# Tabletop hand rehabilitation exoskeleton

**Who and why**
- A hand clinic's research group builds these in its own workshop for its therapy rooms: 10 a year.
- Patients who can't open or close a hand need it moved for them, on command from a computer.

**Movement**
- Hand lies thumb up. The four long fingers move together, at the knuckle and the middle joint.
- Each joint bends at least 55°; one stroke takes 1.5 s or less at the fastest.
- At least 1 N m for a single stiff joint. Never over 2 N m on it, even if the electronics fail.
- Hand height over the table: from 210 mm or lower to 280 mm or higher. Swivel: 40° back, 10° forward.

**Safety**
- Patient and helper can each cut the motor. The helper's stop survives a 100 N press.
- A helper can open the hand without power.
- The therapist can limit the bend from 20° up to the full stroke. This holds against a 100 N clench on the first finger segment, whatever the electronics do.
- With the palm held, 50 N backward on the open finger end bends no joint more than 3° past straight.
- Closing gaps are covered, or keep the 25 mm of ISO 13854 for a finger.

**Size and setting**
- Dry indoor room.
- At most 5 kg. Footprint at most 350 x 250 mm with the hand open and straight, stop plug included.
- Stands free with a 20 N hand resting in it.
- In therapy it is bolted from below through two M8 clearance holes, 40 mm apart, and withstands a 100 N level pull at the hand without tipping.

**Must connect to**
- 12 V bench supply, 12 W, 5.5 x 2.1 mm plug.
- The patient's hand-held stop switch, 3-pole M8 plug.
- Computer by USB mini-B.

---

**What the joints have to do**

The hand lies thumb up, so the finger joints turn about upright axes. I put the mechanism behind the back of the hand: plates push the fingers shut and straps draw them open. Only the straps cross the palm.

A single hinge behind each finger joint is the obvious layout. But with plates reaching 10 mm in front of the hinge, their front corners close by 2 × 10 × tan 32° = 12.5 mm over 64°, right against the skin. So each joint gets two pivots, 30 mm apart, on a link. The plates' ends are round about the pivots at 10 mm radius, and the gap stays 30 − 20 = 10 mm throughout.

Gear sectors on the rails along the plates' edges roll on each other and make the next section turn twice as far as its link: 32° of link gives 64° of joint. Module 2 with 15 teeth to the circle gives the 30 mm pitch.

A motor for each joint would control them separately, but needs a second motor, clutch and limit out on the moving part, and leads across the knuckle. The fingers move together anyway, so I couple the two joints. Meshing sectors between the links' tails would have to start 30 × sin 33.5° = 17 mm in front of the pivots, 7 mm proud of the hand's face. Instead a 5 mm pin on the knuckle link runs in a curved slot of the distal link. Both tails swing backward, into a closed hood. One degree of freedom is left.

**One motor, and a limit it can't pass**

Both joints turn twice as far as the knuckle link, so one stiff joint gets half the link's torque. The brief's 1 N m needs 2 N m at the link; I aim for 2.4.

A gearmotor straight on the knuckle's axis would pass the overload through its 4 mm shaft: 3 N m gives 16T/πd³ = 239 MPa before the flat is cut. Its clutch would need the full 3 N m too. I give the link an arm with a sector of 82.5 mm pitch radius. The ratio is 50/20 × 110/18 = 15.3, and the tooth force at 3 N m is only 36 N. Over the pinion's 7 mm that makes 36 / (7 × 1.5 × 0.45) = 8 MPa at the root, which a printed sector can take, as PETG bears some 45.

The 25 mm gearmotor gives 0.38 N m at 85 rpm. That is 5.8 N m at the link before losses, at 33°/s. The torque is more than I want on a hand, so two things hold it back. A trimmer limits the current to between 0.2 and 0.53 A, which I estimate at 0.6 to 2.4 N m. Behind that stands a friction clutch. With 99 N on two faces at 13.2 mm mean radius and a friction of 0.2, it slips at 0.52 N m, or 0.52 × 6.11 = 3.2 N m at the link and 1.6 on one joint. It also lets a helper open the hand without power. An angle sensor reads the output shaft, after the clutch, so that the controller can see a slip.

The output shaft runs in two 6 x 13 x 5 flanged ball bearings. One sits in the chassis, the other in the gear case's deck.

**Stops for hands, not for motors**

Take 50 N backward on the tip plate, 24.5 mm beyond the last pivot. Per radian of link that point moves 30 + 2 × 60 + 3 × 30 + 4 × 24.5 = 338 mm, so the link sees 17 N m. The clutch would slip long before and the fingers would bend back. So a heel on the knuckle link butts inside the palm's slot 1° past straight. At about 14 mm lever it takes 1,200 N.

The axle carries that too. With 600 N at each end, some 23 mm from the bush, an 8 mm axle sees about 270 MPa; a 6 mm one would see 640 and bend three times as far. I take 8 mm hardened shafting. The same pull puts 50 × (60 + 2 × 30 + 3 × 24.5) / 15 / 2 = 322 N on a tooth of each knuckle rail, hence teeth 19 mm wide with 1 mm root radii. That still leaves 322 / (19 × 2 × 0.35) = 24 MPa at the root before its notch, about half of PETG's strength, so the teeth are to be tested under the 50 N and widened if they give.

For the therapist's limit, an M5 thumb screw meets a dog on the arm. Its 34 mm of travel ends the bend anywhere from about 15° to 67°. A 100 N clench in the middle cuff makes 100 × 90 mm = 9 N m at the link. A faulty drive can add the clutch's 3.2, and 12.2 N m at a lever of 67.5 mm puts about 180 N on the dog.

**A post, and a base that earns its weight**

A slide plus a separate hinge would mean two clamps. One round post, 50 mm, gives height and swivel under one hand screw. A collar and the cap's rim end the height; a key welded along the post ends the swivel.

A solid base 15 mm thick would weigh 3.7 kg and break the 5 kg limit. I make it 9 mm, stepped to 15 under the post, with pockets mainly in front. The rear half stays nearly solid as counterweight, and the base comes to about 2 kg. The thick end also gives the table bolts 9 mm of thread.

**How ten a year get made**

Moulds make no sense for ten sets. Plates, rails, links and cases are printed in PETG. Bores that set a gear distance or take a bush or axle are reamed. Screws through the rails pull on steel nuts in slots, not on threads in plastic. The post mount's M6 preload goes through steel sleeves.

The chassis holds motor and shaft 28 mm apart, so it is 3 mm 5052 sheet, laser-cut, bent once, then reamed in a jig. The base is milled S235, chromed; the post is stainless tube. The small gears are hobbed, brass or stainless, and the shaft is turned and ground. Straps are hook-and-loop tape. Motor, bearings, polymer bushes, stops and sockets are bought.

**Leads, assembly, service**

No wire crosses a finger joint. Supply current passes the patient's stop first, in the base. Two leads then rise to the motor and on to the control case, with 150 mm of slack behind the base for height and swivel. The helper's stop on the case's roof opens the motor's supply.

The links go into the middle plate first, then the rails. The sections are brought into mesh before the axles drop in. The drive comes up from below as a set, and the gear case goes on over it. The upper bearing slides on its journal, so the case lifts off for service. The control board is plugged in outside its case and slides home.

**Check against the brief**

- Bend: 64° per joint, met. Stroke: 32° at 33°/s, about 1 s, met by calculation.
- Joint torque: 1.2 N m available and 1.6 at slip; both to be tested, since friction varies. The clutch is set on the bench.
- Opening without power: met, by slipping the clutch. Its 3.2 N m at the link takes about 10 N at the tip cuff with the hand open, 14 in the fist.
- Bend limit: 15° to 67°, met. The printed dog's strength under the clench is to be tested.
- Backward push: missed at the middle joint. The heel alone allows 2° per joint. But the rail teeth have 0.15 mm of play each way at 15 mm radius, 0.6° per mesh. The knuckle then reaches 2.6°, and the middle joint, where the play adds up, some 4°, before any give in the prints. Before release the heel must butt some degrees short of straight; 64 − 55 = 9° of bend can be spared. Butting at straight would leave 4 − 2 = 2°, and 0.12 mm of give at the heel's 14 mm lever already makes the third, so a test under the 50 N must set how early.
- Two stops: met. The 100 N press is to be tested.
- Height 188 to 312 mm, swivel 45° back and 15° forward: met.
- Footprint 292 x 226 mm: met. Mass about 4 kg: met as an estimate, to be weighed.
- Standing free: base and post hold 26 N × 67 mm = 1,740 N mm against 20 N × 43 mm = 860 at full forward swivel; met. But a level pull of about 10 N tips it, and less at full height, so no hand is strapped in before it is bolted.
- 100 N pull when bolted: 100 × 312 / (2 × 42) = 371 N per M8, only 10 MPa on its 36.6 mm², met. At the middle cuff this pull also makes 14 N m about the post. I expect the clamp to hold about 10, so the module may turn until the key stops it. That stays open: before release the clamp must hold the 14, by a larger knob or a lining that grips better.
- Supply: 0.53 A for the motor and 0.1 A for the controller make 7.6 W, met. The three connections: met. Dry indoor room: met, with PETG, chromed and stainless steel and anodised aluminium.
- Finger gaps: missed. The rail teeth lie open in front and behind. The gear case keeps 25 mm from the hood's back, but only about 24 from its lip and from the middle plate's end. With the hand open, the middle plate's first pivot lies 32 mm from the palm plate's back corner, so the plate's round end closes to 32 − 10 = 22 mm from it. Further in it is tighter: the palm plate's end is round for only 13° and then flat, and 10 mm behind the pivot the gap closes from 21 to 14 mm. When the height is set, the gaps from the clamp's ring to the collar and to the cap close to nothing too. Thumb and hand edges must be kept away. Before release covers must close the teeth in front and behind, and bellows the post above and below the ring. The bellows need room: the palm rails' ends now pass the post at 5 mm and its key at 1, so they must stand further from it. A stiff cover on the side links would leave a gap that itself closes, since the rails turn 32° against the links, so the covers' form has to be worked out. The case's front must go back until 25 mm is left there too, along with the arm's edge that lies flush with it, and so must the palm plate's corner with the chassis behind it. That plate's end must also be round about its pivot as far back as the other plates' ends are. The room inside, the arm's thinner neck and new places for the chassis's screws and dowel at that corner have to be worked out.

One more weakness. The joint centres lie 90 mm apart, too far for most fingers, because the middle section has to hold a strap, a screw and two sectors. The middle cuff does the work. The tip cuff, 117 to 142 mm from the knuckle, reaches only long fingers. Shorter ones are pushed shut by the tip plate but not drawn open at the middle joint, so for them that part of the movement is missed. Before release the joint centres must come as close as the patients' own joints, some 45 mm in an adult. The links take 30 of that, and pivots with side links 20 mm wide don't fit in the other 15, so both joints need a smaller layout, with teeth and axles worked out anew. The model still has the heel butting 1° past straight, the rail teeth and the post uncovered, the clamp with its small knob and no lining, the gear case's front, the arm's edge and the palm plate's corner not yet set back, that plate's end flat from 13° on, and the joint centres 90 mm apart.

design.py (build123d, millimetres) builds the pieces and their assembly, and ends with product, the parts list, where each made piece names the folder of its shop programs. Its other words: bodies: what moves as one, the first standing still; joins: how the copies of a body hold; joints: a tree, each at 0 in the pose drawn; holds_by: the pair that keeps a setting, or hand, or load; flexible: thin and springy; stops: copies that meet at the end of a range; couples: gears, screws, belts and cables; cables: drawn only; order: each copy with the way it comes from, and how far; show: about six seconds of the product at work; beside: lies by the product; in_place: wound, tied or threaded where it sits; carries: the load of its use; yearly: how many are made in a year; spec: the ratings, loads, sizes and flows of such a product; turn: leaves its place by turning; drives: what moves each axis; tools: tool points with their payload; tolerances: datums, sizes and fits that matter, by piece. Part 1 of 3:

FILE: design.py
"""Tabletop hand rehabilitation exoskeleton: three plates on two rolling, geared joints, moved by one gearmotor."""
import math

from build123d import *


# Stand. The post's axis is the product's z axis.
BASE_LEFT, BASE_RIGHT, BASE_DEPTH, BASE_CORNER = -184, 30, 148, 15
BASE_LOW, BASE_HIGH, STEP_X, STEP_R, BASE_BLEND = 9, 15, -44, 5, 1.5
FOOT_D, FOOT_H, FOOT_SEAT, FOOT_SUNK, FOOT_INSET = 10, 3, 11, 2, 7
POCKET_R, BASE_RIM = 8, 6
POCKET_Y = BASE_DEPTH / 2 - BASE_RIM
# Pockets under the base, each x0, x1, y0, y1, depth. The rear half stays solid, as a counterweight to the hand module
FRONT_POCKETS = [(-160, -48, -POCKET_Y, 0, 6.5), (-34, 4, -POCKET_Y, -28, 12)]
WIRE_WAY, JACK_ROOM = (-70, -5, 45, POCKET_Y, 6), (-26, 8, 40, POCKET_Y, 12.5)
BASE_POCKETS = [*FRONT_POCKETS, WIRE_WAY, JACK_ROOM]
JACK_X, STOP_SOCKET_X, JACK_Z, JACK_THREAD = -16, 0, 7.5, 8  # sockets of the supply, 5.5 x 2.1, and of the hand stop, both M8 x 1
# In therapy the base is bolted to the table from below, by two M8: standing free, it tips under a level pull of about 10 N at the hand
TABLE_BOLTS, TABLE_THREAD, TABLE_TAP, TABLE_DRILL = [(-27, -20), (-27, 20)], 8, 9, 11
HAND_STOP_AT, HAND_STOP_D, HAND_STOP_H, LEAD_EXIT, COIL_R, COIL_PITCH, COIL_TURNS = (-40, 215), 44, 40, (-22, -15, 7), 34, 4, 3
LEAD_XS, LEAD_Z, LEAD_HOLE = (-63, -55), 3.2, 3.5
CLIP_AT, CLIP_W, CLIP_L, CLIP_T, CLIP_HOLES, CLIP_NIP, CLIP_TAP, CLIP_DRILL = (-33, 56.5), 9, 22, 4, 13, 0.3, 5, 6.5
LEAD_D, LEAD_RISES = 1.4, (-130, -60)  # AWG 22 in silicone: good for 5 A, and too thick to slip under the base
POST_D, POST_WALL, POST_L = 50, 1.2, 320
PLUG_D, PLUG_H, SPIGOT_D, SPIGOT_H, POST_CIRCLE, POST_SINK = 47.3, 10, 16, 3, 32, 14
KEY_W, KEY_L, KEY_Z, KEY_ANGLE, KEY_ROOM = 4, 90, 196, 255, 0.6
SWIVEL = (-45, 15)  # back over the base, and forward as far as the stand bears a resting hand
CAP_D, CAP_H, CAP_BLEND, CAP_SPIGOT = 52, 4, 3, 14
COLLAR_D, COLLAR_BORE, COLLAR_H, COLLAR_Z, COLLAR_ANGLES = 58, 50.4, 12, 136, (30, 150)
BASE_Z = FOOT_H - FOOT_SUNK
POST_Z = BASE_Z + BASE_HIGH
FEET = [(x, s * (BASE_DEPTH / 2 - FOOT_INSET)) for x in (BASE_LEFT + BASE_CORNER, BASE_RIGHT - BASE_CORNER) for s in (-1, 1)]
CLIP_SCREWS = [(CLIP_AT[0], CLIP_AT[1] + s * CLIP_HOLES / 2) for s in (-1, 1)]

# Hand module. Its pieces are drawn about the line of the pivots, with the hand toward -y.
MID_Z, PIVOT_Y, PALM_X = 226, -56, -79
LINK_PITCH, MIDDLE_PITCH = 30, 60
FRONT, BACK, PALM_BACK, MOUNT_BACK = -10, 12, 21, 26
PLATE_H, PLATE_END, SLOT_H, SLOT_END = 80, 10, 30, 16
FRONT_ROUND, BACK_ROUND, PALM_ROUND = 45, 60, 13  # how many degrees of a plate's end are round about its pivot
RAIL_H, SECTOR_H, SHOULDER, EDGE, RAIL_BLEND = 28, 19, 11, 1.2, 2
PALM_L, MOUNT_W, TONGUE_L = 69, 38, 30
TIP_L, TIP_R = 58, 47
JIG_D, JIG_X, JIG_Z, JIG_DEPTH = 3.5, 9, 28, 8
SIDE_W, SIDE_H, SIDE_DISH, SIDE_SUNK = 20, 7, 12, 1
LINK_H, LOBE_R, WAIST_R, LUG_L, LUG_FRONT, SET_Z = 29, 10, 8, 14, -6, 24
AXLE_D, AXLE_TAP, AXLE_DRILL, END_PLAY = 8, 16, 19, 1
BUSH_D, BUSH_L, BUSH_FLANGE, BUSH_FLANGE_H = 10, 29, 15, 1  # the bush is sold oversize, for a seat of 10 H7
PRINT_PRESS, PIN_PRESS = 0.05, 0.02  # how tight an axle or bush, and a ground pin, sit in a reamed print
RAIL_MODULE, RAIL_PRESSURE, RAIL_ROOT, PRINT_BACKLASH = 2, 25, 1, 0.15
RAIL_TEETH = LINK_PITCH // RAIL_MODULE
HEEL_FRONT, HEEL_GAP, DRUM_R, DRUM_END = 10, 0.25, 22, 110  # the knuckle link's heel butts inside the palm, 1 degree past straight
TAIL_FRONT, TAIL_TAPER, TAIL_H, TAIL_L, TAIL_KNEE, TAIL_CORNER = -6.5, 0.5, 13.5, 47.5, 34, 4
PIN_D, PIN_L, PIN_RADIUS, PIN_ANGLE, PIN_BOSS, PIN_PLAY = 5, 28, 32.5, 10, 5.5, 0.2
HOOD_FLAT, HOOD_IN, HOOD_LIP, HOOD_WALL = 9, 29.3, 27.5, 2.4
GUARD_L, GUARD_W, GUARD_H, GUARD_SUNK, GUARD_T, GUARD_PLAY, GUARD_SCREWS = 36, 22, 48, 4, 2.4, 0.3, [(6, 19.5), (-6, -19.5)]
PALM_SCREW, TIP_SCREW, NOSE_SCREW, MOUNT_SCREWS, MOUNT_SCREW_Y = 21, -16.5, -44, (78, 98), 8
RAIL_SEAT, NOSE_SEAT, MOUNT_SEAT = 22, 5.6, 19.6  # heights of the screw seats in the rails
NUT_Z, NOSE_NUT_Z, MOUNT_NUT_Z = 27.5, 31.5, 28  # the faces that the nuts bear on
SLEEVE_D, SLEEVE_WALL, MOUNT_WASHER, MOUNT_WASHER_T = 8, 0.8, 12, 1.6
SLEEVE_L = MOUNT_SEAT + PLATE_H / 2 - MOUNT_NUT_Z
DOWEL_D, DOWEL_L, RAIL_DOWEL = 3, 10, (60, 5)
TRAVEL, OPEN_OVER, SHUT_OVER = 32, 0.5, 1.5  # of a link, and on to its two stops; its section turns twice as far
MIDDLE_X = PALM_X - LINK_PITCH - MIDDLE_PITCH / 2
PIVOTS = [PALM_X, PALM_X - LINK_PITCH, PALM_X - LINK_PITCH - MIDDLE_PITCH, PALM_X - 2 * LINK_PITCH - MIDDLE_PITCH]
SIDE_Z = PLATE_H / 2 + SECTOR_H + BUSH_FLANGE_H + END_PLAY / 2
AXLE_L = 2 * (SIDE_Z + SIDE_H - SIDE_SUNK)

# Straps of 25 mm hook-and-loop tape
STRAP_W, STRAP_T, STRAP_WAY, GROOVE, STRAP_CORNER, STRAP_LAP = 25, 1.5, 27, 2, 2, 1.6
PALM_STRAP_X, TIP_STRAP_X = 38, -24.5
# The finger straps are cuffs of two tongues, whose eyes turn on spacers round the rail screws
EYE_R, TAB_Y, SPACER_D, MIDDLE_SWING, TIP_SWING = 8, -6, 6, (-25, 25), (-25, 35)

# Post clamp
RING_R, RING_H, CLAMP_BORE, SLIT = 31, 64, 50.3, 4
EAR_LEFT, EAR_RIGHT, EAR_Y, EAR_ROOT, CLAMP_Y = -16, 12, 56, 4, 40
EAR_HEEL, EAR_GAP, WEB_LEFT = 5, 1.5, -24
CLAMP_Z = (RING_H - PLATE_H) / 2

# Drive, drawn about the palm's pivot with z = 0 under the chassis
DRIVE_Z, CHASSIS_T, BEND_R = 172, 3, 3
DRIVE_MODULE, SECTOR_TEETH, PINION_TEETH, DRIVE_ANGLE, SECTOR_CUT, MESH_PLAY = 1.5, 110, 18, 123, 13, 0.3
MOTOR_MODULE, WHEEL_TEETH, MOTOR_TEETH, MOTOR_ANGLE, CUT_BACKLASH = 0.8, 50, 20, -25, 0.08
MOTOR_D, MOTOR_L, MOTOR_PILOT, MOTOR_HOLES, MOTOR_SHAFT, MOTOR_SHAFT_L = 25, 68, 7, 17, 4, 12.5  # 25D gearmotor face
# The knuckle link's arm: the sector's teeth lie sunk between two rims
ARM_H, ARM_RIGHT, ARM_NECK, ARM_ROOT, LOWER_RIM, UPPER_RIM = 13, 6.6, (8.5, 46, 53), 4, 2, 2.4
RIM_IN, RIM_R, RIM_START, RIM_CIRCLE, RIM_ANGLES = 69, 86.5, 100, 75, (106, 124)
CASE_R, CASE_WALL, CASE_RIGHT, CASE_BACK, CASE_CORNER, BOSS_R, BOSS_CIRCLE = 30, 2.5, 12.7, 97, 6, 3.6, 26
FINGER_ROOM, CASE_KNEE, CASE_NOSE, MOUTH_GAP = 25, -16, (-7, 24.5), 1  # the case's front keeps 25 from the back of the hood, as ISO 13854 asks for a finger
DECK_Z, CASE_TOP, COVER_R, COVER_H, COVER_CIRCLE, SILL_SCREWS = 61, 67, 24, 12, 18.5, [(-39.5, 58.5), (-11, 38)]
NECK_X, FLANGE_X, FLANGE_Z = (-5, CASE_RIGHT), (11.5, 25), (14, 37, 64)
BRACKET_X, BRACKET_BACK, BRACKET_H, TIE_HOLE, DECK_SCREWS, BOX_TIE = (-5, 24), 60, 21, 3.8, [(0, 41), (0, 54)], (17, 54)
# Flexion stop: a thumb screw M5 x 70 with a silicone cap, which meets a dog on the arm
DOG_Y, DOG_TOP, DOG_CORNER, DOG_ROOT, BUFFER_Y = (67, 80), 60, 2, 3, 60
LIMIT_Y, LIMIT_Z, LIMIT_D, LIMIT_L, LIMIT_CAP_D, LIMIT_CAP_L, LIMIT_CAP_END = 67.5, 57, 5, 70, 7, 20, 3
LIMIT_LEFT, LIMIT_BLOCK, LIMIT_NUT_X, LOCK_NUT_H = -82, 13, -72.5, 6.2
BEARING_BORE, BEARING_D, BEARING_W, BEARING_FLANGE = 6, 13, 5, 15  # F686
FIXED_JOURNAL, FREE_JOURNAL, CHASSIS_SEAT, DECK_SEAT = BEARING_BORE + 0.005, BEARING_BORE - 0.01, BEARING_D - 0.01, BEARING_D - 0.03
CLUTCH_D, LINING_BORE, CLUTCH_SEAT, CLUTCH_THREAD, PINION_BORE, SHAFT_FLAT = 32, 20, 12, 10, 8, 3.5
# The output shaft from below: each step's diameter and the height at which it ends
SHAFT_START = -1
SHAFT_STEPS = [(FIXED_JOURNAL, 4), (8, 5.5), (CLUTCH_D, 8), (CLUTCH_SEAT - 0.08, 14.5), (CLUTCH_THREAD, 42.3), (PINION_BORE - 0.02, 59.5), (FREE_JOURNAL, 66.5)]
SHAFT_THREAD_L, MAGNET_D, MAGNET_H, MAGNET_SUNK = 25, 4, 3, 2
# Three springs in series, 0.9 high when free, sit on the flat of their curve at 99 N: the clutch slips at 0.52 N m, which is 3 N m at the link
LINING_T, WHEEL_H, PRESSURE_T, SPRING_T, SPRING_H, SPRINGS = 1, 5, 2, 0.4, 0.52, 3
PINION_H, PINION_HUB, PINION_HUB_H = 7, 18, 7
MOTOR_PINION_Z, MOTOR_PINION_H, MOTOR_HUB, MOTOR_HUB_H = 3.2, 6.5, 10, 5.3
SENSOR_W, SENSOR_L, SENSOR_HOLES, SENSOR_Z, BOARD_T = 28, 24, 17, 72.2, 1.6
COVER_ANGLES, SENSOR_TURN = (90, 270), 90
TIE_Z, TIE_ANGLE = -50, 25

# Control case, drawn from its front, lower, left corner
BOX_X, BOX_Z, BOX_W, BOX_L, BOX_WALL, BOX_FRONT, LID_T = -66, 131, 33.5, 76, 2.4, 3.6, 3
BOX_Y, BOX_H = PIVOT_Y + PALM_BACK + CHASSIS_T, DRIVE_Z + CASE_TOP - BOX_Z
BOARD_L, BOARD_H, BOARD_X, BOARD_Z, GUIDE_LIP = 72, 74, 28, 4, 2
BUTTON_Y, BUTTON_HOLE, USB_Y, GROMMET_HOLE = 54, 16, 39, 7
LID_SCREWS, LID_BOSS = [(4, 4.5), (4, BOX_H - 4.5), (BOX_W - 4, BOX_H - 4.5)], (7, 8)
# Sockets on the control board: from its rear edge, from its lower edge
SOCKETS = {"supply": (11, 12), "motor": (12, 22.5), "sensor": (13.3, 58), "stop": (11, 67)}
ENTRY_Y, ENTRIES = 64, {"supply": 14, "motor": 24.5, "sensor": 35}  # where the leads enter, below the chassis
TRIMMER_AT, TRIMMER_H, TRIMMER_HOLE, TICKS = (3.8, 9), 5.3, 4.5, 5  # the trimmer that sets the motor's force, behind the lid
# Screws and dowels in the palm's back, each (x, z)
PALM_ROW, CHASSIS_DOWELS = 28, [(-1, -21), (21, 4)]
CHASSIS_SCREWS, BOX_SCREWS, BRACKET_SCREWS = [(9, -PALM_ROW), (0, -PALM_ROW)], [(20, -32), (20, -19)], [(0, PALM_ROW), (19, PALM_ROW)]
PALM_INSERTS = [*CHASSIS_SCREWS, *BOX_SCREWS, *BRACKET_SCREWS, (PALM_STRAP_X, PALM_ROW)]

# Socket cap screws: head diameter, key, pitch, clearance hole
SCREW = {3: (5.5, 2.5, 0.5, 3.4), 4: (7, 3, 0.7, 4.5), 5: (8.5, 4, 0.8, 5.5), 6: (10, 5, 1, 6.6)}
NUT = {4: (7, 3.2), 5: (8, 4.7), 6: (10, 5.2), 8: (13, 6.8), 10: (16, 5), 16: (18, 3)}  # across flats, height
UP, DOWN = (Align.CENTER, Align.CENTER, Align.MIN), (Align.CENTER, Align.CENTER, Align.MAX)


def polar(radius, angle, centre=(0, 0)):
    return centre[0] + radius * math.cos(math.radians(angle)), centre[1] + radius * math.sin(math.radians(angle))


SHAFT_AT = polar(DRIVE_MODULE * (SECTOR_TEETH + PINION_TEETH) / 2 + MESH_PLAY, DRIVE_ANGLE)
MOTOR_AT = polar(MOTOR_MODULE * (WHEEL_TEETH + MOTOR_TEETH) / 2, MOTOR_ANGLE, SHAFT_AT)
PIN_AT = polar(PIN_RADIUS, 180 - PIN_ANGLE, (-LINK_PITCH, 0))
BRACKET_TIES = [*DECK_SCREWS, BOX_TIE]
SHUT = TRAVEL + SHUT_OVER
HOOD_BACK = HOOD_IN + HOOD_WALL
CASE_FRONT = HOOD_BACK + FINGER_ROOM
CASE_BROW = HOOD_FLAT - LINK_PITCH - MIDDLE_PITCH / 2 + FINGER_ROOM * math.tan(math.radians(SHUT / 2))
CASE_FACE = [(CASE_BROW, CASE_FRONT), (CASE_KNEE, CASE_FRONT - (CASE_KNEE - CASE_BROW) * math.tan(math.radians(SHUT))), CASE_NOSE]
ARM_Z = MID_Z - DRIVE_Z - LINK_H / 2
MOUTH_Z = ARM_Z + ARM_H + MOUTH_GAP
COVER_SCREWS = [polar(COVER_CIRCLE, a + SENSOR_TURN, SHAFT_AT) for a in COVER_ANGLES]
RIM_SCREWS = [polar(RIM_CIRCLE, a) for a in RIM_ANGLES]
# The cap's face with the thumb screw right out, where it ends the full fist
LIMIT_X = polar(math.hypot(DOG_CORNER, DOG_Y[1] - DOG_CORNER), SHUT + math.degrees(math.atan2(DOG_Y[1] - DOG_CORNER, DOG_CORNER)))[0] - DOG_CORNER
LIMIT_HEAD = LIMIT_X - LIMIT_CAP_END - LIMIT_L
MOTOR_SCREWS = [polar(MOTOR_HOLES / 2, MOTOR_ANGLE + a, MOTOR_AT) for a in (90, 270)]
CASE_SCREWS = [polar(BOSS_CIRCLE, 95, SHAFT_AT), polar(BOSS_CIRCLE, 180, SHAFT_AT), (CASE_RIGHT - 4.5, CASE_BACK - 5)]
DOWELS = [polar(BOSS_CIRCLE, 140, SHAFT_AT), (-13, 98)]
POST_SCREWS = [polar(POST_CIRCLE / 2, a) for a in (0, 120, 240)]
CLUTCH_Z = SHAFT_STEPS[2][1]
PINION_Z = SHAFT_STEPS[4][1]
SHAFT_END = SHAFT_STEPS[-1][1]


# ---------------------------------------------------------------- shared features

def block(x0, x1, y0, y1, z0, z1):
    return Solid.make_box(x1 - x0, y1 - y0, z1 - z0, Plane((x0, y0, z0)))


def rod(d, start, way, length):
    return Solid.make_cylinder(d / 2, length, Plane(start, z_dir=way))


def lead_in(d, start, way, size=0.4):
    return Solid.make_cone(d / 2 + size, d / 2, size, Plane(start, z_dir=way))


def outline(*points):
    """A face through the points, looking up whichever way round they run."""
    area = sum(a[0] * b[1] - a[1] * b[0] for a, b in zip(points, points[1:] + points[:1]))
    return Face(Wire.make_polygon(points if area > 0 else points[::-1]))


def turned(*profile):
    """A solid of revolution about z through (radius, z) points."""
    with BuildPart() as part:
        with BuildSketch(Plane.XZ):
            add(outline(*profile))
        revolve(axis=Axis.Z)
    return part.part


def gear(module, count, backlash, first=0, teeth=None, pressure=20):
    """Involute teeth, parallel inside the base circle: the whole wheel, or a sector of some teeth from the one at the angle first."""
    pitch = module * count / 2
    base, root, tip, step = pitch * math.cos(math.radians(pressure)), pitch - 1.25 * module, pitch + module, 360 / count
    involute = lambda r: math.tan(math.acos(base / r)) - math.acos(base / r)
    half = lambda r: math.degrees((math.pi * module / 2 - backlash) / (2 * pitch) + involute(pitch) - involute(max(r, base))) * max(1, base / r)
    low = max(base, root)
    flank = (low, low + 0.4 * (tip - low), tip)
    with BuildSketch() as sketch:
        with BuildLine():
            for k in range(teeth or count):
                a = first + k * step
                for side in (-1, 1):
                    if low > root:
                        Line(polar(root, a + side * half(root)), polar(low, a + side * half(low)))
                    ThreePointArc(*[polar(r, a + side * half(r)) for r in flank])
                ThreePointArc(polar(tip, a - half(tip)), polar(tip, a), polar(tip, a + half(tip)))
                if k + 1 != teeth:
                    ThreePointArc(polar(root, a + half(root)), polar(root, a + step / 2), polar(root, a + step - half(root)))
            if teeth:
                Polyline(polar(root, a + half(root)), (0, 0), polar(root, first - half(root)))
        make_face()
    return sketch.sketch


def rail_sector(first, teeth):
    """A rail's left end: teeth about the pivot with round roots, the foremost backed by a ramp from the shoulder.
    Behind them it is round about the pivot, so that no two faces shut there as the hand opens."""
    last, pitch = 180 + first + (teeth - 1) * 360 / RAIL_TEETH, LINK_PITCH / 2
    root = pitch - 1.25 * RAIL_MODULE
    rear = (-math.sqrt(root ** 2 - BACK ** 2), BACK)
    with BuildSketch() as sketch:
        with BuildLine():
            Polyline(polar(root, 180 + first), (0, 0), rear)
            RadiusArc(rear, polar(root, 180 + first), -root)
        make_face()
        add(gear(RAIL_MODULE, RAIL_TEETH, PRINT_BACKLASH, 180 + first, teeth, RAIL_PRESSURE))
        fillet([v for v in sketch.vertices() if abs(math.hypot(v.X, v.Y) - root) < 0.01 and 168 + first < math.degrees(math.atan2(v.Y, v.X)) % 360 < last], RAIL_ROOT)
        add(outline((SHOULDER, FRONT), polar(pitch + RAIL_MODULE - 0.1, last), polar(root - 3, last - 20), rear, (SHOULDER, BACK)))
    return sketch.sketch


def rail_holes(pivots, screws):
    """Seats of 10 H7 for the bushes, and counterbored holes for screws given as (x, y, size, height of the seat)."""
    cuts = []
    for x in pivots:
        cuts += [rod(BUSH_D, (x, 0, 0), (0, 0, 1), SECTOR_H), lead_in(BUSH_D, (x, 0, SECTOR_H), (0, 0, -1))]
    for x, y, d, seat in screws:
        cuts += [rod(SCREW[d][3], (x, y, 0), (0, 0, 1), seat), rod(SCREW[d][0] + 0.6, (x, y, seat), (0, 0, 1), RAIL_H)]
    return cuts


def nut_slots(x, y, d, seat, front=FRONT):
    """Above and below: the hole for a rail screw, and the slot by which its nut goes in from the front."""
    flats, height = NUT[d]
    cuts = []
    for s in (-1, 1):
        cuts.append(rod(SCREW[d][3], (x, y, s * PLATE_H / 2), (0, 0, -s), PLATE_H / 2 - seat + height + 4.5))
        cuts.append(block(x - flats / 2 - 0.2, x + flats / 2 + 0.2, front, y + 0.6 * flats, *sorted((s * seat, s * (seat - height - 0.4)))))
    return cuts


def teardrop(d, x, z, length):
    """An upright hole with a roof toward +y, as it lies while its plate is printed."""
    with BuildPart() as part:
        with BuildSketch(Plane((x, 0, z))):
            with BuildLine():
                CenterArc((0, 0), d / 2, 135, 270)
                Polyline(polar(d / 2, 45), (0, d / math.sqrt(2)), polar(d / 2, 135))
            make_face()
        extrude(amount=length)
    return part.part


def plate_end(x, inward, back=BACK, back_round=BACK_ROUND):
    """What is cut from a plate at a pivot. Its end is round about the pivot, so that the gap to the next plate stays 10 wide as the joint bends.
    One bore of 10 H7, reamed right through, holds both bushes in line; two blind holes take the pins of the reaming jig."""
    at = lambda u, y: (x - inward * u, y)
    run_out = lambda angle, y: at((PLATE_END - y * math.sin(math.radians(angle))) / math.cos(math.radians(angle)), y)
    fore, aft = at(*polar(PLATE_END, -FRONT_ROUND)), at(*polar(PLATE_END, back_round))
    with BuildPart() as corner:
        with BuildSketch():
            with BuildLine():
                ThreePointArc(aft, at(PLATE_END, 0), fore)
                Polyline(fore, run_out(-FRONT_ROUND, FRONT - 1), at(PLATE_END + 2, FRONT - 1), at(PLATE_END + 2, back + 1), run_out(back_round, back + 1), aft)
            make_face()
        extrude(amount=PLATE_H, both=True)
    cuts = [corner.part, teardrop(BUSH_D, x, -PLATE_H / 2, PLATE_H)]
    for s in (-1, 1):
        cuts += [lead_in(BUSH_D, (x, 0, s * PLATE_H / 2), (0, 0, -s)), rod(JIG_D, (x + inward * JIG_X, FRONT, s * JIG_Z), (0, 1, 0), JIG_DEPTH)]
    return cuts


def strap_way(x, back):
    """Grooves over and under a plate, rounded where the strap turns behind it."""
    half = PLATE_H / 2 - GROOVE
    with BuildPart() as part:
        with BuildSketch(Plane.YZ.offset(x)) as way:
            rear, top = back + 1, PLATE_H / 2 + 1
            add(outline((FRONT, half), (back, half), (back, -half), (FRONT, -half), (FRONT, -top), (rear, -top), (rear, top), (FRONT, top)))
            fillet(way.vertices().group_by(Axis.X)[1], STRAP_CORNER)
        extrude(amount=STRAP_WAY / 2, both=True)
    return part.part


def cuff_way(x, offset, swing):
    """Flared grooves over and under a plate, about the rail screw at x: their flanks end the swing of a cuff whose middle lies offset from that screw."""
    flank = lambda side, angle, y: (x + (offset + side * (STRAP_W / 2 + 0.1) - y * math.sin(math.radians(angle))) / math.cos(math.radians(angle)), y)
    with BuildPart() as part:
        with BuildSketch(Plane.XY.offset(PLATE_H / 2), Plane.XY.offset(GROOVE - PLATE_H / 2)):
            add(outline(flank(-1, swing[0], FRONT), flank(1, swing[1], FRONT), flank(1, swing[1], BACK), flank(-1, swing[0], BACK)))
            with Locations((x, 0)):
                Circle(EYE_R + 0.5)
        extrude(amount=-GROOVE)
    return part.part


def blend_edges(part, z):
    """Rounds the long straight edges along x at the height z."""
    return fillet([e for e in part.edges().filter_by(Axis.X) if abs(e.center().Z - z) < 0.01], RAIL_BLEND)


# ---------------------------------------------------------------- stand

def make_base():
    rear = BASE_DEPTH / 2
    with BuildPart() as part:
        with BuildSketch(Plane.XZ) as side:
            add(outline((BASE_LEFT, 0), (BASE_RIGHT, 0), (BASE_RIGHT, BASE_HIGH), (STEP_X + BASE_HIGH - BASE_LOW, BASE_HIGH), (STEP_X, BASE_LOW), (BASE_LEFT, BASE_LOW)))
            fillet(side.vertices().filter_by_position(Axis.X, STEP_X - 1, 0), STEP_R)
        extrude(amount=rear, both=True)
        fillet(part.edges().filter_by(Axis.Z), BASE_CORNER)
        fillet([e for e in part.edges() if e.center().Z >= BASE_LOW - 0.01 and (abs(e.center().Y) > 1 or abs(e.center().X - STEP_X) > BASE_CORNER)], BASE_BLEND)
        for x0, x1, y0, y1, depth in BASE_POCKETS:
            with BuildSketch():
                with Locations(((x0 + x1) / 2, (y0 + y1) / 2)):
                    RectangleRounded(x1 - x0, y1 - y0, POCKET_R)
            extrude(amount=depth, mode=Mode.SUBTRACT)
        with Locations(*FEET):
            Cylinder(FOOT_SEAT / 2, FOOT_SUNK, align=UP, mode=Mode.SUBTRACT)
        with Locations(*POST_SCREWS):
            Cylinder(SCREW[6][3] / 2, BASE_HIGH, align=UP, mode=Mode.SUBTRACT)
            Cone(POST_SINK / 2, 0, POST_SINK / 2, align=UP, mode=Mode.SUBTRACT)
        add(rod(SPIGOT_D, (0, 0, BASE_HIGH), (0, 0, -1), SPIGOT_H + 0.5), mode=Mode.SUBTRACT)
        add([rod(JACK_THREAD, (x, rear, JACK_Z), (0, -1, 0), BASE_RIM + 2) for x in (JACK_X, STOP_SOCKET_X)], mode=Mode.SUBTRACT)
        with Locations(*TABLE_BOLTS):
            add(turned((0, 0), (TABLE_THREAD / 2, 0), (TABLE_THREAD / 2, TABLE_TAP), (3.4, TABLE_TAP), (3.4, TABLE_DRILL), (0, TABLE_DRILL + 2)), mode=Mode.SUBTRACT)
        add([rod(LEAD_HOLE, (x, rear, LEAD_Z), (0, -1, 0), BASE_RIM + 1) for x in LEAD_XS], mode=Mode.SUBTRACT)
        with Locations(*[(*at, WIRE_WAY[-1]) for at in CLIP_SCREWS]):
            Cylinder(1.5, CLIP_TAP, align=UP, mode=Mode.SUBTRACT)
            Cylinder(1.25, CLIP_DRILL, align=UP, mode=Mode.SUBTRACT)
    return part.part


def make_lead_clip():
    """A bar under the base, z = 0 on its seat; its groove is shallower than the two leads are thick, and grips them"""
    with BuildPart() as part:
        with BuildSketch():
            RectangleRounded(CLIP_W, CLIP_L, 2)
        extrude(amount=-CLIP_T)
        Box(CLIP_W, 2 * LEAD_D + 0.4, LEAD_D - CLIP_NIP, align=DOWN, mode=Mode.SUBTRACT)
        for y in (-CLIP_HOLES / 2, CLIP_HOLES / 2):
            add([rod(SCREW[3][3], (0, y, 0), (0, 0, -1), CLIP_T), lead_in(SCREW[3][3], (0, y, -CLIP_T), (0, 0, 1), 1.7)], mode=Mode.SUBTRACT)
    return part.part


def make_post():
    with BuildPart() as part:
        Cylinder(POST_D / 2, POST_L, align=UP)
        Cylinder(POST_D / 2 - POST_WALL, POST_L, align=UP, mode=Mode.SUBTRACT)
    return part.part


def make_post_key():
    """Square bar, stitch-welded along the post; the ends of the clamp's recess meet it at every height, and stop the swivel"""
    with BuildPart() as part:
        Box(KEY_W, KEY_W, KEY_L, align=UP)
    return part.part


def make_post_plug():
    """Welded flush into the post's foot; the lower chamfer takes the bead."""
    r, s = PLUG_D / 2, SPIGOT_D / 2 - 0.05
    with BuildPart() as part:
        add(turned((0, -SPIGOT_H), (s - 0.5, -SPIGOT_H), (s, 0.5 - SPIGOT_H), (s, 0), (r - 1.5, 0), (r, 1.5), (r, PLUG_H - 0.5), (r - 0.5, PLUG_H), (0, PLUG_H)))
        with Locations(*POST_SCREWS):
            Cylinder(3, PLUG_H, align=UP, mode=Mode.SUBTRACT)
    return part.part


def make_post_cap():
    """Its rim stands proud of the post and ends the clamp's way up. The spigot is bonded into the raw tube"""
    r, s = CAP_D / 2, POST_D / 2 - POST_WALL - 0.3
    with BuildPart() as part:
        add(turned((0, 0), (s - 3, 0), (s - 3, -CAP_SPIGOT), (s - 1, -CAP_SPIGOT), (s, 2 - CAP_SPIGOT), (s, 0), (r, 0), (r, CAP_H), (0, CAP_H)))
        fillet(part.edges().filter_by(GeomType.CIRCLE).group_by(Axis.Z)[-1], CAP_BLEND)
    return part.part


def make_stop_collar():
    r, b = COLLAR_D / 2, COLLAR_BORE / 2
    with BuildPart() as part:
        add(turned((b, 0.5), (b + 0.5, 0), (r - 0.5, 0), (r, 0.5), (r, COLLAR_H - 0.5), (r - 0.5, COLLAR_H), (b + 0.5, COLLAR_H), (b, COLLAR_H - 0.5)))
        add([rod(4, (*polar(b - 1, a), COLLAR_H / 2), (*polar(1, a), 0), r) for a in COLLAR_ANGLES], mode=Mode.SUBTRACT)
    return part.part


# ---------------------------------------------------------------- palm

def make_post_mount():
    """The black block at the palm's end, with its tongue and the slit ring round the post.
    The ears meet at their outer ends, so that the hand screw pulls the ring and doesn't bend it: 11 MPa at most at 2 N m"""
    left, front, half = PALM_X + PALM_L, PIVOT_Y + FRONT, PLATE_H / 2
    first, last = KEY_ANGLE - SWIVEL[1], KEY_ANGLE - SWIVEL[0]
    near, far = polar(KEY_W / 2, first - 90), polar(KEY_W / 2, last + 90)
    with BuildPart() as part:
        with BuildSketch(Plane.XY.offset(-half)) as ring:
            Circle(RING_R)
            add(outline((EAR_LEFT, 0), (EAR_RIGHT, 0), (EAR_RIGHT, EAR_Y), (EAR_LEFT, EAR_Y)))
            fillet(ring.vertices().filter_by_position(Axis.Y, 1, RING_R), EAR_ROOT)
            fillet(ring.vertices().group_by(Axis.Y)[-1], 2)
            add(outline((left, PIVOT_Y), (left + MOUNT_W, PIVOT_Y), (left + MOUNT_W, 0), (left, 0)))
            add(outline((WEB_LEFT, PIVOT_Y + PALM_BACK + 0.5), (left, PIVOT_Y + PALM_BACK + 0.5), (left, 0), (WEB_LEFT, 0)))
        extrude(amount=RING_H)
        add(block(left, left + MOUNT_W, front, PIVOT_Y + MOUNT_BACK, -half, half))
        add(block(left - TONGUE_L, left, front, PIVOT_Y + PALM_BACK, 0.3 - SLOT_H / 2, SLOT_H / 2 - 0.3))
        Cylinder(CLAMP_BORE / 2, PLATE_H, mode=Mode.SUBTRACT)
        with BuildSketch():
            Circle(POST_D / 2 + KEY_W + KEY_ROOM)
            add(outline(near, polar(POST_D, first, near), polar(POST_D, last, far), far), mode=Mode.INTERSECT)
        extrude(amount=half, both=True, mode=Mode.SUBTRACT)
        add(lead_in(CLAMP_BORE, (0, 0, -half), (0, 0, 1), 0.8), mode=Mode.SUBTRACT)
        add([block(-w / 2, w / 2, 0, y, -half, half) for w, y in ((SLIT, EAR_Y - EAR_HEEL), (EAR_GAP, EAR_Y))], mode=Mode.SUBTRACT)
        add(rod(8.6, (EAR_LEFT, CLAMP_Y, CLAMP_Z), (1, 0, 0), EAR_RIGHT - EAR_LEFT), mode=Mode.SUBTRACT)
        with BuildSketch(Plane.YZ.offset(EAR_LEFT)):
            with Locations((CLAMP_Y, CLAMP_Z)):
                RegularPolygon(NUT[8][0] / 2 + 0.15, 6, major_radius=False, rotation=30)
        extrude(amount=NUT[8][1], mode=Mode.SUBTRACT)
        for x in MOUNT_SCREWS:
            at = (PALM_X + x, PIVOT_Y + MOUNT_SCREW_Y)
            add(nut_slots(*at, 6, MOUNT_NUT_Z, front), mode=Mode.SUBTRACT)
            for s in (-1, 1):
                add([rod(SLEEVE_D, (*at, s * half), (0, 0, -s), half - MOUNT_NUT_Z), lead_in(SLEEVE_D, (*at, s * half), (0, 0, -s))], mode=Mode.SUBTRACT)
    return part.part


def make_mount_sleeve():
    """A hollow dowel, pushed into reamed holes of a palm rail and the post mount; washer and nut of the M6 screw seat on its ends"""
    with BuildPart() as part:
        Cylinder(SLEEVE_D / 2, SLEEVE_L, align=UP)
        Cylinder(SLEEVE_D / 2 - SLEEVE_WALL, SLEEVE_L, align=UP, mode=Mode.SUBTRACT)
    return part.part


def make_palm_plate():
    """Dowels in its back set the chassis to the pivot; one in each edge passes the drive's torque to the rails"""
    with BuildPart() as part:
        add(block(-PLATE_END - 1, PALM_L - 0.2, FRONT, PALM_BACK, -PLATE_H / 2, PLATE_H / 2))
        add([block(x0, x1, FRONT, PALM_BACK, -SLOT_H / 2, SLOT_H / 2) for x0, x1 in ((-PLATE_END - 1, SLOT_END), (PALM_L - TONGUE_L - 0.5, PALM_L))], mode=Mode.SUBTRACT)
        add(strap_way(PALM_STRAP_X, PALM_BACK), mode=Mode.SUBTRACT)
        add(plate_end(0, 1, PALM_BACK, PALM_ROUND) + nut_slots(PALM_SCREW, 0, 4, NUT_Z), mode=Mode.SUBTRACT)
        add([rod(5, (x, PALM_BACK, z), (0, -1, 0), 11) for x, z in PALM_INSERTS], mode=Mode.SUBTRACT)
        for x, z in CHASSIS_DOWELS:
            add([rod(DOWEL_D + 0.02, (x, PALM_BACK, z), (0, -1, 0), DOWEL_L - 1), lead_in(DOWEL_D + 0.02, (x, PALM_BACK, z), (0, -1, 0))], mode=Mode.SUBTRACT)
        add([rod(DOWEL_D - PIN_PRESS, (*RAIL_DOWEL, s * PLATE_H / 2), (0, 0, -s), DOWEL_L - 3) for s in (-1, 1)], mode=Mode.SUBTRACT)
    return part.part


def make_upper_palm_rail():
    end = PALM_L + MOUNT_W
    with BuildPart() as part:
        with BuildSketch():
            add(outline((SHOULDER, FRONT), (end, FRONT), (end, MOUNT_BACK), (PALM_L, MOUNT_BACK), (PALM_L, PALM_BACK), (8, PALM_BACK), (0, BACK), (0, 0), (SHOULDER, 0)))
            Circle(SHOULDER, mode=Mode.SUBTRACT)
        extrude(amount=RAIL_H)
        blend_edges(part, RAIL_H)
        extrude(rail_sector(-12, 4), SECTOR_H)
        add(rail_holes([0], [(PALM_SCREW, 0, 4, RAIL_SEAT)]), mode=Mode.SUBTRACT)
        for x in MOUNT_SCREWS:
            seat = (x, MOUNT_SCREW_Y, MOUNT_SEAT)
            add([rod(SLEEVE_D, seat, (0, 0, -1), MOUNT_SEAT), lead_in(SLEEVE_D, seat, (0, 0, -1), 0.3), rod(MOUNT_WASHER + 0.6, seat, (0, 0, 1), RAIL_H)], mode=Mode.SUBTRACT)
        add([rod(DOWEL_D + 0.02, (*RAIL_DOWEL, 0), (0, 0, 1), DOWEL_L - 3), lead_in(DOWEL_D + 0.02, (*RAIL_DOWEL, 0), (0, 0, 1))], mode=Mode.SUBTRACT)
    return part.part


def make_lower_palm_rail():
    return mirror(make_upper_palm_rail(), Plane.XY)


# ---------------------------------------------------------------- middle section and tip

def make_middle_plate():
    """Two bars; the guard is let into their front. Behind they are tied by a shut hood, in which the links' tails swing"""
    half, insert_hole = MIDDLE_PITCH / 2 + PLATE_END + 1, turned((0, 0), (2, 0), (2, 7.5), (0, 11))
    seat_w, seat_h, fall = GUARD_W / 2 + GUARD_PLAY, GUARD_H / 2 + GUARD_PLAY, (HOOD_LIP - HOOD_FLAT) * math.tan(math.radians(SHUT))
    hood = lambda top: outline(*[(s * x, y) for s in (-1, 1) for x, y in [(HOOD_FLAT, top), (HOOD_LIP, top - fall), (HOOD_LIP, BACK)][::s]])
    with BuildPart() as part:
        add(block(-half, half, FRONT, BACK, -PLATE_H / 2, PLATE_H / 2))
        add(block(-half, half, FRONT, BACK, -SLOT_H / 2, SLOT_H / 2), mode=Mode.SUBTRACT)
        add(plate_end(-MIDDLE_PITCH / 2, 1) + plate_end(MIDDLE_PITCH / 2, -1) + nut_slots(0, 0, 4, NUT_Z), mode=Mode.SUBTRACT)
        extrude(hood(HOOD_BACK), SLOT_H / 2 + HOOD_WALL, both=True)
        extrude(hood(HOOD_IN), SLOT_H / 2, both=True, mode=Mode.SUBTRACT)
        add(block(-half, half, BACK, HOOD_IN - fall + 0.7, -SLOT_H / 2, SLOT_H / 2), mode=Mode.SUBTRACT)
        add(block(-seat_w, seat_w, FRONT, FRONT + GUARD_SUNK, -seat_h, seat_h), mode=Mode.SUBTRACT)
        add(cuff_way(0, 0, MIDDLE_SWING), mode=Mode.SUBTRACT)
        with Locations(*[Plane((x, FRONT + GUARD_SUNK, z), z_dir=(0, 1, 0)) for x, z in GUARD_SCREWS]):
            add(insert_hole, mode=Mode.SUBTRACT)
    return part.part


def make_gear_guard():
    """Flush with the hand's face under the middle strap: closes the slot over the tails to within 4 of the links' lobes. z = 0 is its seat in the plate"""
    with BuildPart() as part:
        with BuildSketch(Plane.XY.offset(GUARD_SUNK)):
            Rectangle(GUARD_W, GUARD_H)
            Rectangle(GUARD_L, SLOT_H - 2 * GUARD_PLAY)
        extrude(amount=-GUARD_SUNK)
        chamfer(part.edges().group_by(Axis.Z)[-1], 0.4)
        Box(GUARD_L, SLOT_H, GUARD_SUNK - GUARD_T, align=UP, mode=Mode.SUBTRACT)
        for at in GUARD_SCREWS:
            add([rod(SCREW[3][3], (*at, 0), (0, 0, 1), GUARD_SUNK), lead_in(SCREW[3][3], (*at, GUARD_SUNK), (0, 0, -1), 1.7)], mode=Mode.SUBTRACT)
    return part.part


def make_middle_rail():
    half = MIDDLE_PITCH / 2
    sector = rail_sector(0, 4)
    with BuildPart() as part:
        add(block(SHOULDER - half, half - SHOULDER, FRONT, BACK, 0, RAIL_H))
        blend_edges(part, RAIL_H)
        with BuildSketch():
            with Locations((-half, 0)):
                add(sector)
            mirror(about=Plane.YZ)
        extrude(amount=SECTOR_H)
        add(rail_holes([-half, half], [(0, 0, 4, RAIL_SEAT)]), mode=Mode.SUBTRACT)
    return part.part


def tip_blank(right, z):
    """The rounded end section as one body, its mid height at z; the plate and the rails are cut from it."""
    half = PLATE_H / 2 + RAIL_H
    with BuildPart() as part:
        with BuildSketch(Plane.XZ.offset(-BACK)) as face:
            add(outline((-TIP_L, z - half), (PLATE_END + 1, z - half), (PLATE_END + 1, z + half), (-TIP_L, z + half)))
            fillet(face.vertices().group_by(Axis.X)[0], TIP_R - 1)
        extrude(amount=BACK - FRONT)
        chamfer([e for e in part.edges() if e.center().X < PLATE_END - 1 and e.bounding_box().size.Y < 1], EDGE)
        split(bisect_by=Plane.YZ.offset(right), keep=Keep.BOTTOM)
    return part.part


def make_tip_plate():
    blank = tip_blank(PLATE_END + 1, 0)
    with BuildPart() as part:
        add(blank)
        add(block(-TIP_L - 1, PLATE_END + 2, FRONT - 1, BACK + 1, -PLATE_H / 2, PLATE_H / 2), mode=Mode.INTERSECT)
        add(block(-SLOT_END, PLATE_END + 1, FRONT, BACK, -SLOT_H / 2, SLOT_H / 2), mode=Mode.SUBTRACT)
        add(cuff_way(TIP_SCREW, TIP_STRAP_X - TIP_SCREW, TIP_SWING), mode=Mode.SUBTRACT)
        add(plate_end(0, -1) + nut_slots(TIP_SCREW, 0, 4, NUT_Z) + nut_slots(NOSE_SCREW, 0, 4, NOSE_NUT_Z), mode=Mode.SUBTRACT)
    return part.part


def make_upper_tip_rail():
    blank, sector = tip_blank(-SHOULDER, -PLATE_H / 2), mirror(rail_sector(-12, 4), Plane.YZ)
    with BuildPart() as part:
        add(blank)
        split(bisect_by=Plane.XY)
        extrude(sector, SECTOR_H, dir=(0, 0, 1))
        add(rail_holes([0], [(TIP_SCREW, 0, 4, RAIL_SEAT), (NOSE_SCREW, 0, 4, NOSE_SEAT)]), mode=Mode.SUBTRACT)
    return part.part


def make_lower_tip_rail():
    return mirror(make_upper_tip_rail(), Plane.XY)


# ---------------------------------------------------------------- links

def make_side_link():
    """Pushed onto two axles until their ends lie level with the floors of its dishes: each screw's washer seats on steel, and only keeps the link on."""
    with BuildPart() as part:
        with BuildSketch():
            SlotCenterToCenter(LINK_PITCH, SIDE_W)
        extrude(amount=SIDE_H)
        chamfer(part.edges().group_by(Axis.Z)[-1], 0.5)
        for x in (-LINK_PITCH / 2, LINK_PITCH / 2):
            bore = AXLE_D - PRINT_PRESS
            add([rod(bore, (x, 0, 0), (0, 0, 1), SIDE_H), lead_in(bore, (x, 0, 0), (0, 0, 1)), rod(SIDE_DISH, (x, 0, SIDE_H), (0, 0, -1), SIDE_SUNK)], mode=Mode.SUBTRACT)
    return part.part


def link_outline():
    """Two lobes and a waist that run toward -x, with a lug at the origin's end."""
    inner = (-LINK_PITCH, 0)
    waist_y = -math.sqrt((LOBE_R + WAIST_R) ** 2 - (LINK_PITCH / 2) ** 2)
    with BuildSketch() as sketch:
        add(outline((0, 0), (-LINK_PITCH / 2, waist_y), inner, polar(LOBE_R, 155, inner), (-LINK_PITCH - 5, BACK), (5, BACK)))
        with Locations((-LINK_PITCH / 2, waist_y)):
            Circle(WAIST_R, mode=Mode.SUBTRACT)
        with Locations((0, 0), inner):
            Circle(LOBE_R)
        add(outline((0, LUG_FRONT), (LUG_L, LUG_FRONT), (LUG_L, 3), (5, BACK), (0, BACK)))
    return sketch.sketch


def pin_in_slot(turn):
    """Where the knuckle link's pin lies in the distal link when both have turned so far: an epitrochoid, which gears them 1:1."""
    x, y = polar(PIN_RADIUS, 180 - PIN_ANGLE - turn, (MIDDLE_PITCH, 0))
    return polar(math.hypot(x, y), math.degrees(math.atan2(y, x)) - turn, (LINK_PITCH, 0))


def link_holes(pivots):
    cuts = []
    for x in pivots:
        cuts += [rod(AXLE_D + 0.1, (x, 0, 0), (0, 0, 1), LINK_H), lead_in(AXLE_D + 0.1, (x, 0, LINK_H), (0, 0, -1)),
                 rod(4.4, (x, 0, SET_Z), (0, 1, 0), BACK), rod(5, (x, BACK, SET_Z), (0, -1, 0), 6.6), rod(6.5, (x, BACK, SET_Z), (0, 1, 0), DRUM_R)]
    return cuts


def arm_outline():
    """The knuckle link's arm. With the hand open its left edge lies flush with the gear case's front, and at every angle it fills the case's mouth"""
    (neck, neck_end, slim), on_rim = ARM_NECK, lambda u: math.sqrt(RIM_R ** 2 - u ** 2)
    left, right = (-on_rim(CASE_FRONT), CASE_FRONT), (ARM_RIGHT, on_rim(ARM_RIGHT))
    with BuildSketch() as sketch:
        with BuildLine():
            Polyline(left, *CASE_FACE, polar(DRUM_R, DRUM_END), (0, BACK), (neck, BACK), (neck, neck_end), (ARM_RIGHT, slim), right)
            RadiusArc(right, left, -RIM_R)
        make_face()
        fillet(sketch.vertices().sort_by(Axis.X)[0], 1.5)
    return sketch.sketch


def rim_outline(play=0):
    """The upper rim, or with some play its seat in the arm."""
    with BuildSketch() as sketch:
        add(arm_outline())
        Circle(RIM_IN - play, mode=Mode.SUBTRACT)
        add(outline((play, 0), polar(2 * RIM_R, RIM_START, (play, 0)), (-2 * RIM_R, 0)), mode=Mode.INTERSECT)
    return sketch.sketch


def stop_dog():
    """Stands on the arm. The flexion stop bends it across the layers, so its root is round"""
    with BuildPart() as part:
        Cylinder(RIM_R, ARM_H, align=UP)
        with BuildSketch(Plane.XY.offset(ARM_H)):
            with Locations((ARM_RIGHT / 2, sum(DOG_Y) / 2)):
                RectangleRounded(ARM_RIGHT, DOG_Y[1] - DOG_Y[0], DOG_CORNER)
        extrude(amount=DOG_TOP - ARM_Z - ARM_H)
        fillet(part.faces().filter_by(Plane.XY).sort_by(Axis.Z)[1].inner_wires()[0].edges(), DOG_ROOT)
        add(block(-RIM_R, ARM_RIGHT, 0, RIM_R, ARM_H, LINK_H), mode=Mode.INTERSECT)
    return part.part


def make_knuckle_link():
    """The driven link. Its tail carries the pin that turns the distal link, and stays behind the hand's face.
    Its back is a drum about the palm's pivot, and ends in the heel that keeps the open hand from bending backward, out of a finger's reach.
    Behind that lies the arm, on a neck with round roots, with the drive sector over its lower rim and the dog for the flexion stop"""
    step, heel = 360 / SECTOR_TEETH, SLOT_END - HEEL_GAP
    last, heel_back = DRIVE_ANGLE + 1.5 * step, (heel, math.sqrt(DRUM_R ** 2 - heel ** 2))
    roots = [CASE_NOSE, polar(DRUM_R, DRUM_END), (ARM_NECK[0], math.sqrt(DRUM_R ** 2 - ARM_NECK[0] ** 2))]
    lobes, arm, rim_seat, dog = link_outline(), arm_outline(), rim_outline(0.3), stop_dog()
    sector = gear(DRIVE_MODULE, SECTOR_TEETH, PRINT_BACKLASH, last - (SECTOR_CUT - 1) * step, SECTOR_CUT)
    with BuildPart() as part:
        with BuildSketch() as hub:
            with BuildLine():
                Polyline(polar(DRUM_R, DRUM_END), (4 - LINK_PITCH, BACK), (0, 3), (LUG_L, 3), (heel, HEEL_FRONT), heel_back)
                RadiusArc(heel_back, polar(DRUM_R, DRUM_END), -DRUM_R)
            make_face()
            add(lobes)
        extrude(amount=LINK_H)
        with BuildSketch() as lever:
            add([hub.sketch, arm])
            fillet([lever.vertices().sort_by_distance(at)[0] for at in roots], ARM_ROOT)
        extrude(amount=ARM_H)
        add(dog)
        with BuildSketch(Plane.XY.offset(LOWER_RIM)):
            add(outline((RIM_R, 0), (RIM_R, 2 * RIM_R), polar(2 * RIM_R, last + 1.3 * step), (0, 0)))
            Circle(DRIVE_MODULE * (SECTOR_TEETH / 2 - 1.25), mode=Mode.SUBTRACT)
            add(sector, mode=Mode.SUBTRACT)
        extrude(amount=LINK_H, mode=Mode.SUBTRACT)
        with BuildSketch(Plane.XY.offset(ARM_H - UPPER_RIM)):
            add(rim_seat)
        extrude(amount=UPPER_RIM, mode=Mode.SUBTRACT)
        add([rod(4, (*at, ARM_H - UPPER_RIM), (0, 0, -1), 7) for at in RIM_SCREWS], mode=Mode.SUBTRACT)
        with BuildSketch():
            add(outline((-LINK_PITCH, TAIL_FRONT), (-LINK_PITCH, BACK), (-LINK_PITCH - 5, BACK), polar(PIN_BOSS, 92, PIN_AT), polar(PIN_BOSS, 254, PIN_AT), (-LINK_PITCH - LOBE_R, TAIL_FRONT)))
            with Locations(PIN_AT):
                Circle(PIN_BOSS)
        extrude(amount=TAIL_H)
        add(link_holes([0, -LINK_PITCH]) + [rod(PIN_D - PIN_PRESS, (*PIN_AT, 0), (0, 0, 1), TAIL_H)], mode=Mode.SUBTRACT)
    return part.part

def make_sector_rim():
    """Screwed flush into the arm once the pinion is in mesh: it roofs the teeth that leave the gear case"""
    shape = rim_outline()
    with BuildPart() as part:
        with BuildSketch() as rim:
            add(shape)
            fillet([*rim.vertices().sort_by(Axis.X)[-2:], rim.vertices().sort_by(Axis.Y)[0]], 1)
        extrude(amount=UPPER_RIM)
        for at in RIM_SCREWS:
            add([rod(SCREW[3][3], (*at, 0), (0, 0, 1), UPPER_RIM), lead_in(SCREW[3][3], (*at, UPPER_RIM), (0, 0, -1), 1.7)], mode=Mode.SUBTRACT)
    return part.part


def make_distal_link():
    """Its tail lies over the knuckle link's, and takes that one's pin in a curved, greased slot"""
    lobes, end = mirror(link_outline(), Plane.YZ), LINK_PITCH + TAIL_L
    start, stop = -OPEN_OVER - 0.5, SHUT + 0.5
    places = [pin_in_slot(start + (stop - start) * (k / 8) ** 1.5) for k in range(9)]
    with BuildLine() as way:
        arc = ThreePointArc(*places[:3])
        for place in places[4::2]:
            arc = TangentArc(arc @ 1, place, tangent=arc % 1)
    with BuildPart() as part:
        extrude(lobes, LINK_H, dir=(0, 0, 1))
        with BuildSketch(Plane.XY.offset(LINK_H)) as tail:
            add(outline((LINK_PITCH, TAIL_FRONT), (end, TAIL_FRONT + TAIL_TAPER), (end, 3), (LINK_PITCH + TAIL_KNEE, BACK), (LINK_PITCH, BACK)))
            fillet(tail.vertices().filter_by_position(Axis.X, LINK_PITCH + 1, end), TAIL_CORNER)
            SlotArc(way.wire(), PIN_D + PIN_PLAY, mode=Mode.SUBTRACT)
        extrude(amount=-TAIL_H)
        add(link_holes([0, LINK_PITCH]), mode=Mode.SUBTRACT)
    return part.part


def make_axle():
    r, half = AXLE_D / 2, AXLE_L / 2
    end = [(0, half - AXLE_DRILL - 1.2), (2.1, half - AXLE_DRILL), (2.1, half - AXLE_TAP), (2.5, half - AXLE_TAP), (2.5, half), (r - 0.4, half), (r, half - 0.4)]
    with BuildPart() as part:
        add(turned(*end, *[(x, -z) for x, z in reversed(end)]))
    return part.part


# ---------------------------------------------------------------- straps

# Middle lines as (y, z, radius). The palm strap runs from its inner end round the plate to its outer end, which lies on the inner one; a tongue runs from its tab to its free end
STRAP_Z, STRAP_REAR, STRAP_BEND = PLATE_H / 2 - GROOVE + STRAP_T / 2, PALM_BACK + STRAP_T / 2, STRAP_CORNER + STRAP_T / 2
PALM_STRAP = [(STRAP_LAP - 58, 0, 0), (STRAP_LAP - 58, -53, 14), (FRONT - 2, -STRAP_Z, 8), (STRAP_REAR, -STRAP_Z, STRAP_BEND), (STRAP_REAR, STRAP_Z, STRAP_BEND),
              (FRONT - 2, STRAP_Z, 12), (-58, 34, 24), (-58, -50, 0)]
# Each tongue with the offset of its middle from its eye
TONGUES = {
    "upper middle": ([(TAB_Y, STRAP_Z, 0), (FRONT - 2, STRAP_Z, 8), (STRAP_LAP - 50, 36, 22), (STRAP_LAP - 50, -5, 0)], 0),
    "lower middle": ([(TAB_Y, -STRAP_Z, 0), (FRONT - 6, -STRAP_Z, 12), (-50, -44, 12), (-50, 31.6, 24), (-35.5, 38.9, 0)], 0),
    "upper tip": ([(TAB_Y, STRAP_Z, 0), (FRONT - 2, STRAP_Z, 12), (-48, 34, 22), (-48, -43, 0)], TIP_STRAP_X - TIP_SCREW),
    "lower tip": ([(TAB_Y, -STRAP_Z, 0), (-26, -STRAP_Z, 12), (STRAP_LAP - 48, -46, 8), (STRAP_LAP - 48, 0, 0)], TIP_STRAP_X - TIP_SCREW),
}


def strap_bends(path):
    """For each corner of a path: the way in, the turn in radians (left is positive), its radius, and the corner's distance from its tangent points."""
    for a, b, c in zip(path, path[1:], path[2:]):
        way, out = (Vector(q[0] - p[0], q[1] - p[1]).normalized() for p, q in ((a, b), (b, c)))
        turn = math.atan2(way.cross(out).Z, way.dot(out))
        yield way, turn, b[2], b[2] * math.tan(abs(turn) / 2)


def tape(path, x=0):
    with BuildPart() as part:
        with BuildSketch(Plane.YZ.offset(x)):
            with BuildLine():
                ends = []
                for side in (-STRAP_T / 2, STRAP_T / 2):
                    at = None
                    for corner, (way, turn, radius, lead) in zip(path[1:], strap_bends(path)):
                        left = way.rotate(Axis.Z, 90)
                        if at is None:
                            ends.append(at := Vector(path[0][:2]) + left * side)
                        start = Vector(corner[:2]) - way * lead + left * side
                        Line(at, start)
                        at = JernArc(start, way, radius - math.copysign(1, turn) * side, math.degrees(turn)) @ 1
                    ends.append(Vector(path[-1][:2]) + left.rotate(Axis.Z, math.degrees(turn)) * side)
                    Line(at, ends[-1])
                Line(ends[0], ends[2])
                Line(ends[1], ends[3])
            make_face()
        extrude(amount=STRAP_W / 2, both=True)
    return part.part


def tab_outline(offset):
    """A tongue's end in its groove, drawn about the rail screw: it tapers to a round eye."""
    corners = [(offset + s * STRAP_W / 2, TAB_Y) for s in (-1, 1)]
    touch = [polar(EYE_R, math.degrees(math.atan2(y, x) + s * math.acos(min(EYE_R / math.hypot(x, y), 1)))) for s, (x, y) in zip((-1, 1), corners)]
    with BuildSketch() as sketch:
        add(outline(*corners, *touch[::-1]))
        Circle(EYE_R)
        Circle(SPACER_D / 2 + 0.15, mode=Mode.SUBTRACT)
    return sketch.sketch


def tongue(path, offset):
    """Half of a finger cuff: hook tape closes on loop tape. The fingers lie inside the bend, so they push toward the tip as the hand shuts, and the cuff swings along."""
    band, tab = tape(path, offset), tab_outline(offset)
    with BuildPart() as part:
        with BuildSketch(Plane.XY.offset(path[0][1])):
            add(tab)
        extrude(amount=STRAP_T / 2, both=True)
        add(band)
    return part.part


def make_palm_strap():
    """A screw pins it behind the plate."""
    band = tape(PALM_STRAP)
    with BuildPart() as part:
        add(band)
        add(rod(SCREW[4][3], (0, PALM_BACK, PALM_ROW), (0, 1, 0), STRAP_T), mode=Mode.SUBTRACT)
    return part.part


def make_upper_middle_strap():
    return tongue(*TONGUES["upper middle"])


def make_lower_middle_strap():
    return tongue(*TONGUES["lower middle"])


def make_upper_tip_strap():
    return tongue(*TONGUES["upper tip"])


def make_lower_tip_strap():
    return tongue(*TONGUES["lower tip"])


# ---------------------------------------------------------------- drive

def case_outline(inset=0):
    """A round end about the output shaft, running out to a corner beside the control case; its front slants away from the middle section."""
    corner = (CASE_RIGHT - CASE_CORNER, CASE_BACK - CASE_CORNER)
    run = Vector(corner) - Vector(SHAFT_AT)
    slant = math.degrees(math.atan2(run.Y, run.X) + math.acos((CASE_R - CASE_CORNER) / run.length))
    end = 180 + math.degrees(math.asin((SHAFT_AT[1] - CASE_FRONT) / CASE_R))
    with BuildSketch() as sketch:
        with BuildLine():
            Polyline(polar(CASE_R, end, SHAFT_AT), *CASE_FACE, (CASE_RIGHT, CASE_NOSE[1]), (CASE_RIGHT, corner[1]))
            CenterArc(corner, CASE_CORNER, 0, slant)
            Line(polar(CASE_CORNER, slant, corner), polar(CASE_R, slant, SHAFT_AT))
            CenterArc(SHAFT_AT, CASE_R, slant, end - slant)
        make_face()
        if inset:
            offset(amount=-inset, kind=Kind.INTERSECTION)
    return sketch.sketch


def chassis_floor():
    """The flat floor behind the bend, without its holes."""
    whole = case_outline()
    with BuildSketch() as sketch:
        add(whole)
        split(bisect_by=Plane.XZ.offset(-PALM_BACK - BEND_R - CHASSIS_T), keep=Keep.BOTTOM)
    return sketch.sketch


# The flange on the palm's back as (x, z); its upper part stands clear of the drive sector
FLANGE = [(NECK_X[0], BEND_R + CHASSIS_T), (NECK_X[1], BEND_R + CHASSIS_T), (NECK_X[1], FLANGE_Z[0]), (FLANGE_X[1], FLANGE_Z[0]),
          (FLANGE_X[1], FLANGE_Z[2]), (FLANGE_X[0], FLANGE_Z[2]), (FLANGE_X[0], FLANGE_Z[1]), (NECK_X[0], FLANGE_Z[1])]
FLOOR_HOLES = [(p, SCREW[3][3]) for p in (*MOTOR_SCREWS, *CASE_SCREWS, *SILL_SCREWS)]
FLOOR_SEATS = [(SHAFT_AT, CHASSIS_SEAT), (MOTOR_AT, MOTOR_PILOT + 0.05), *[(p, DOWEL_D - 0.02) for p in DOWELS]]
FLANGE_SEATS = [(x, PALM_BACK, z + MID_Z - DRIVE_Z) for x, z in CHASSIS_DOWELS]
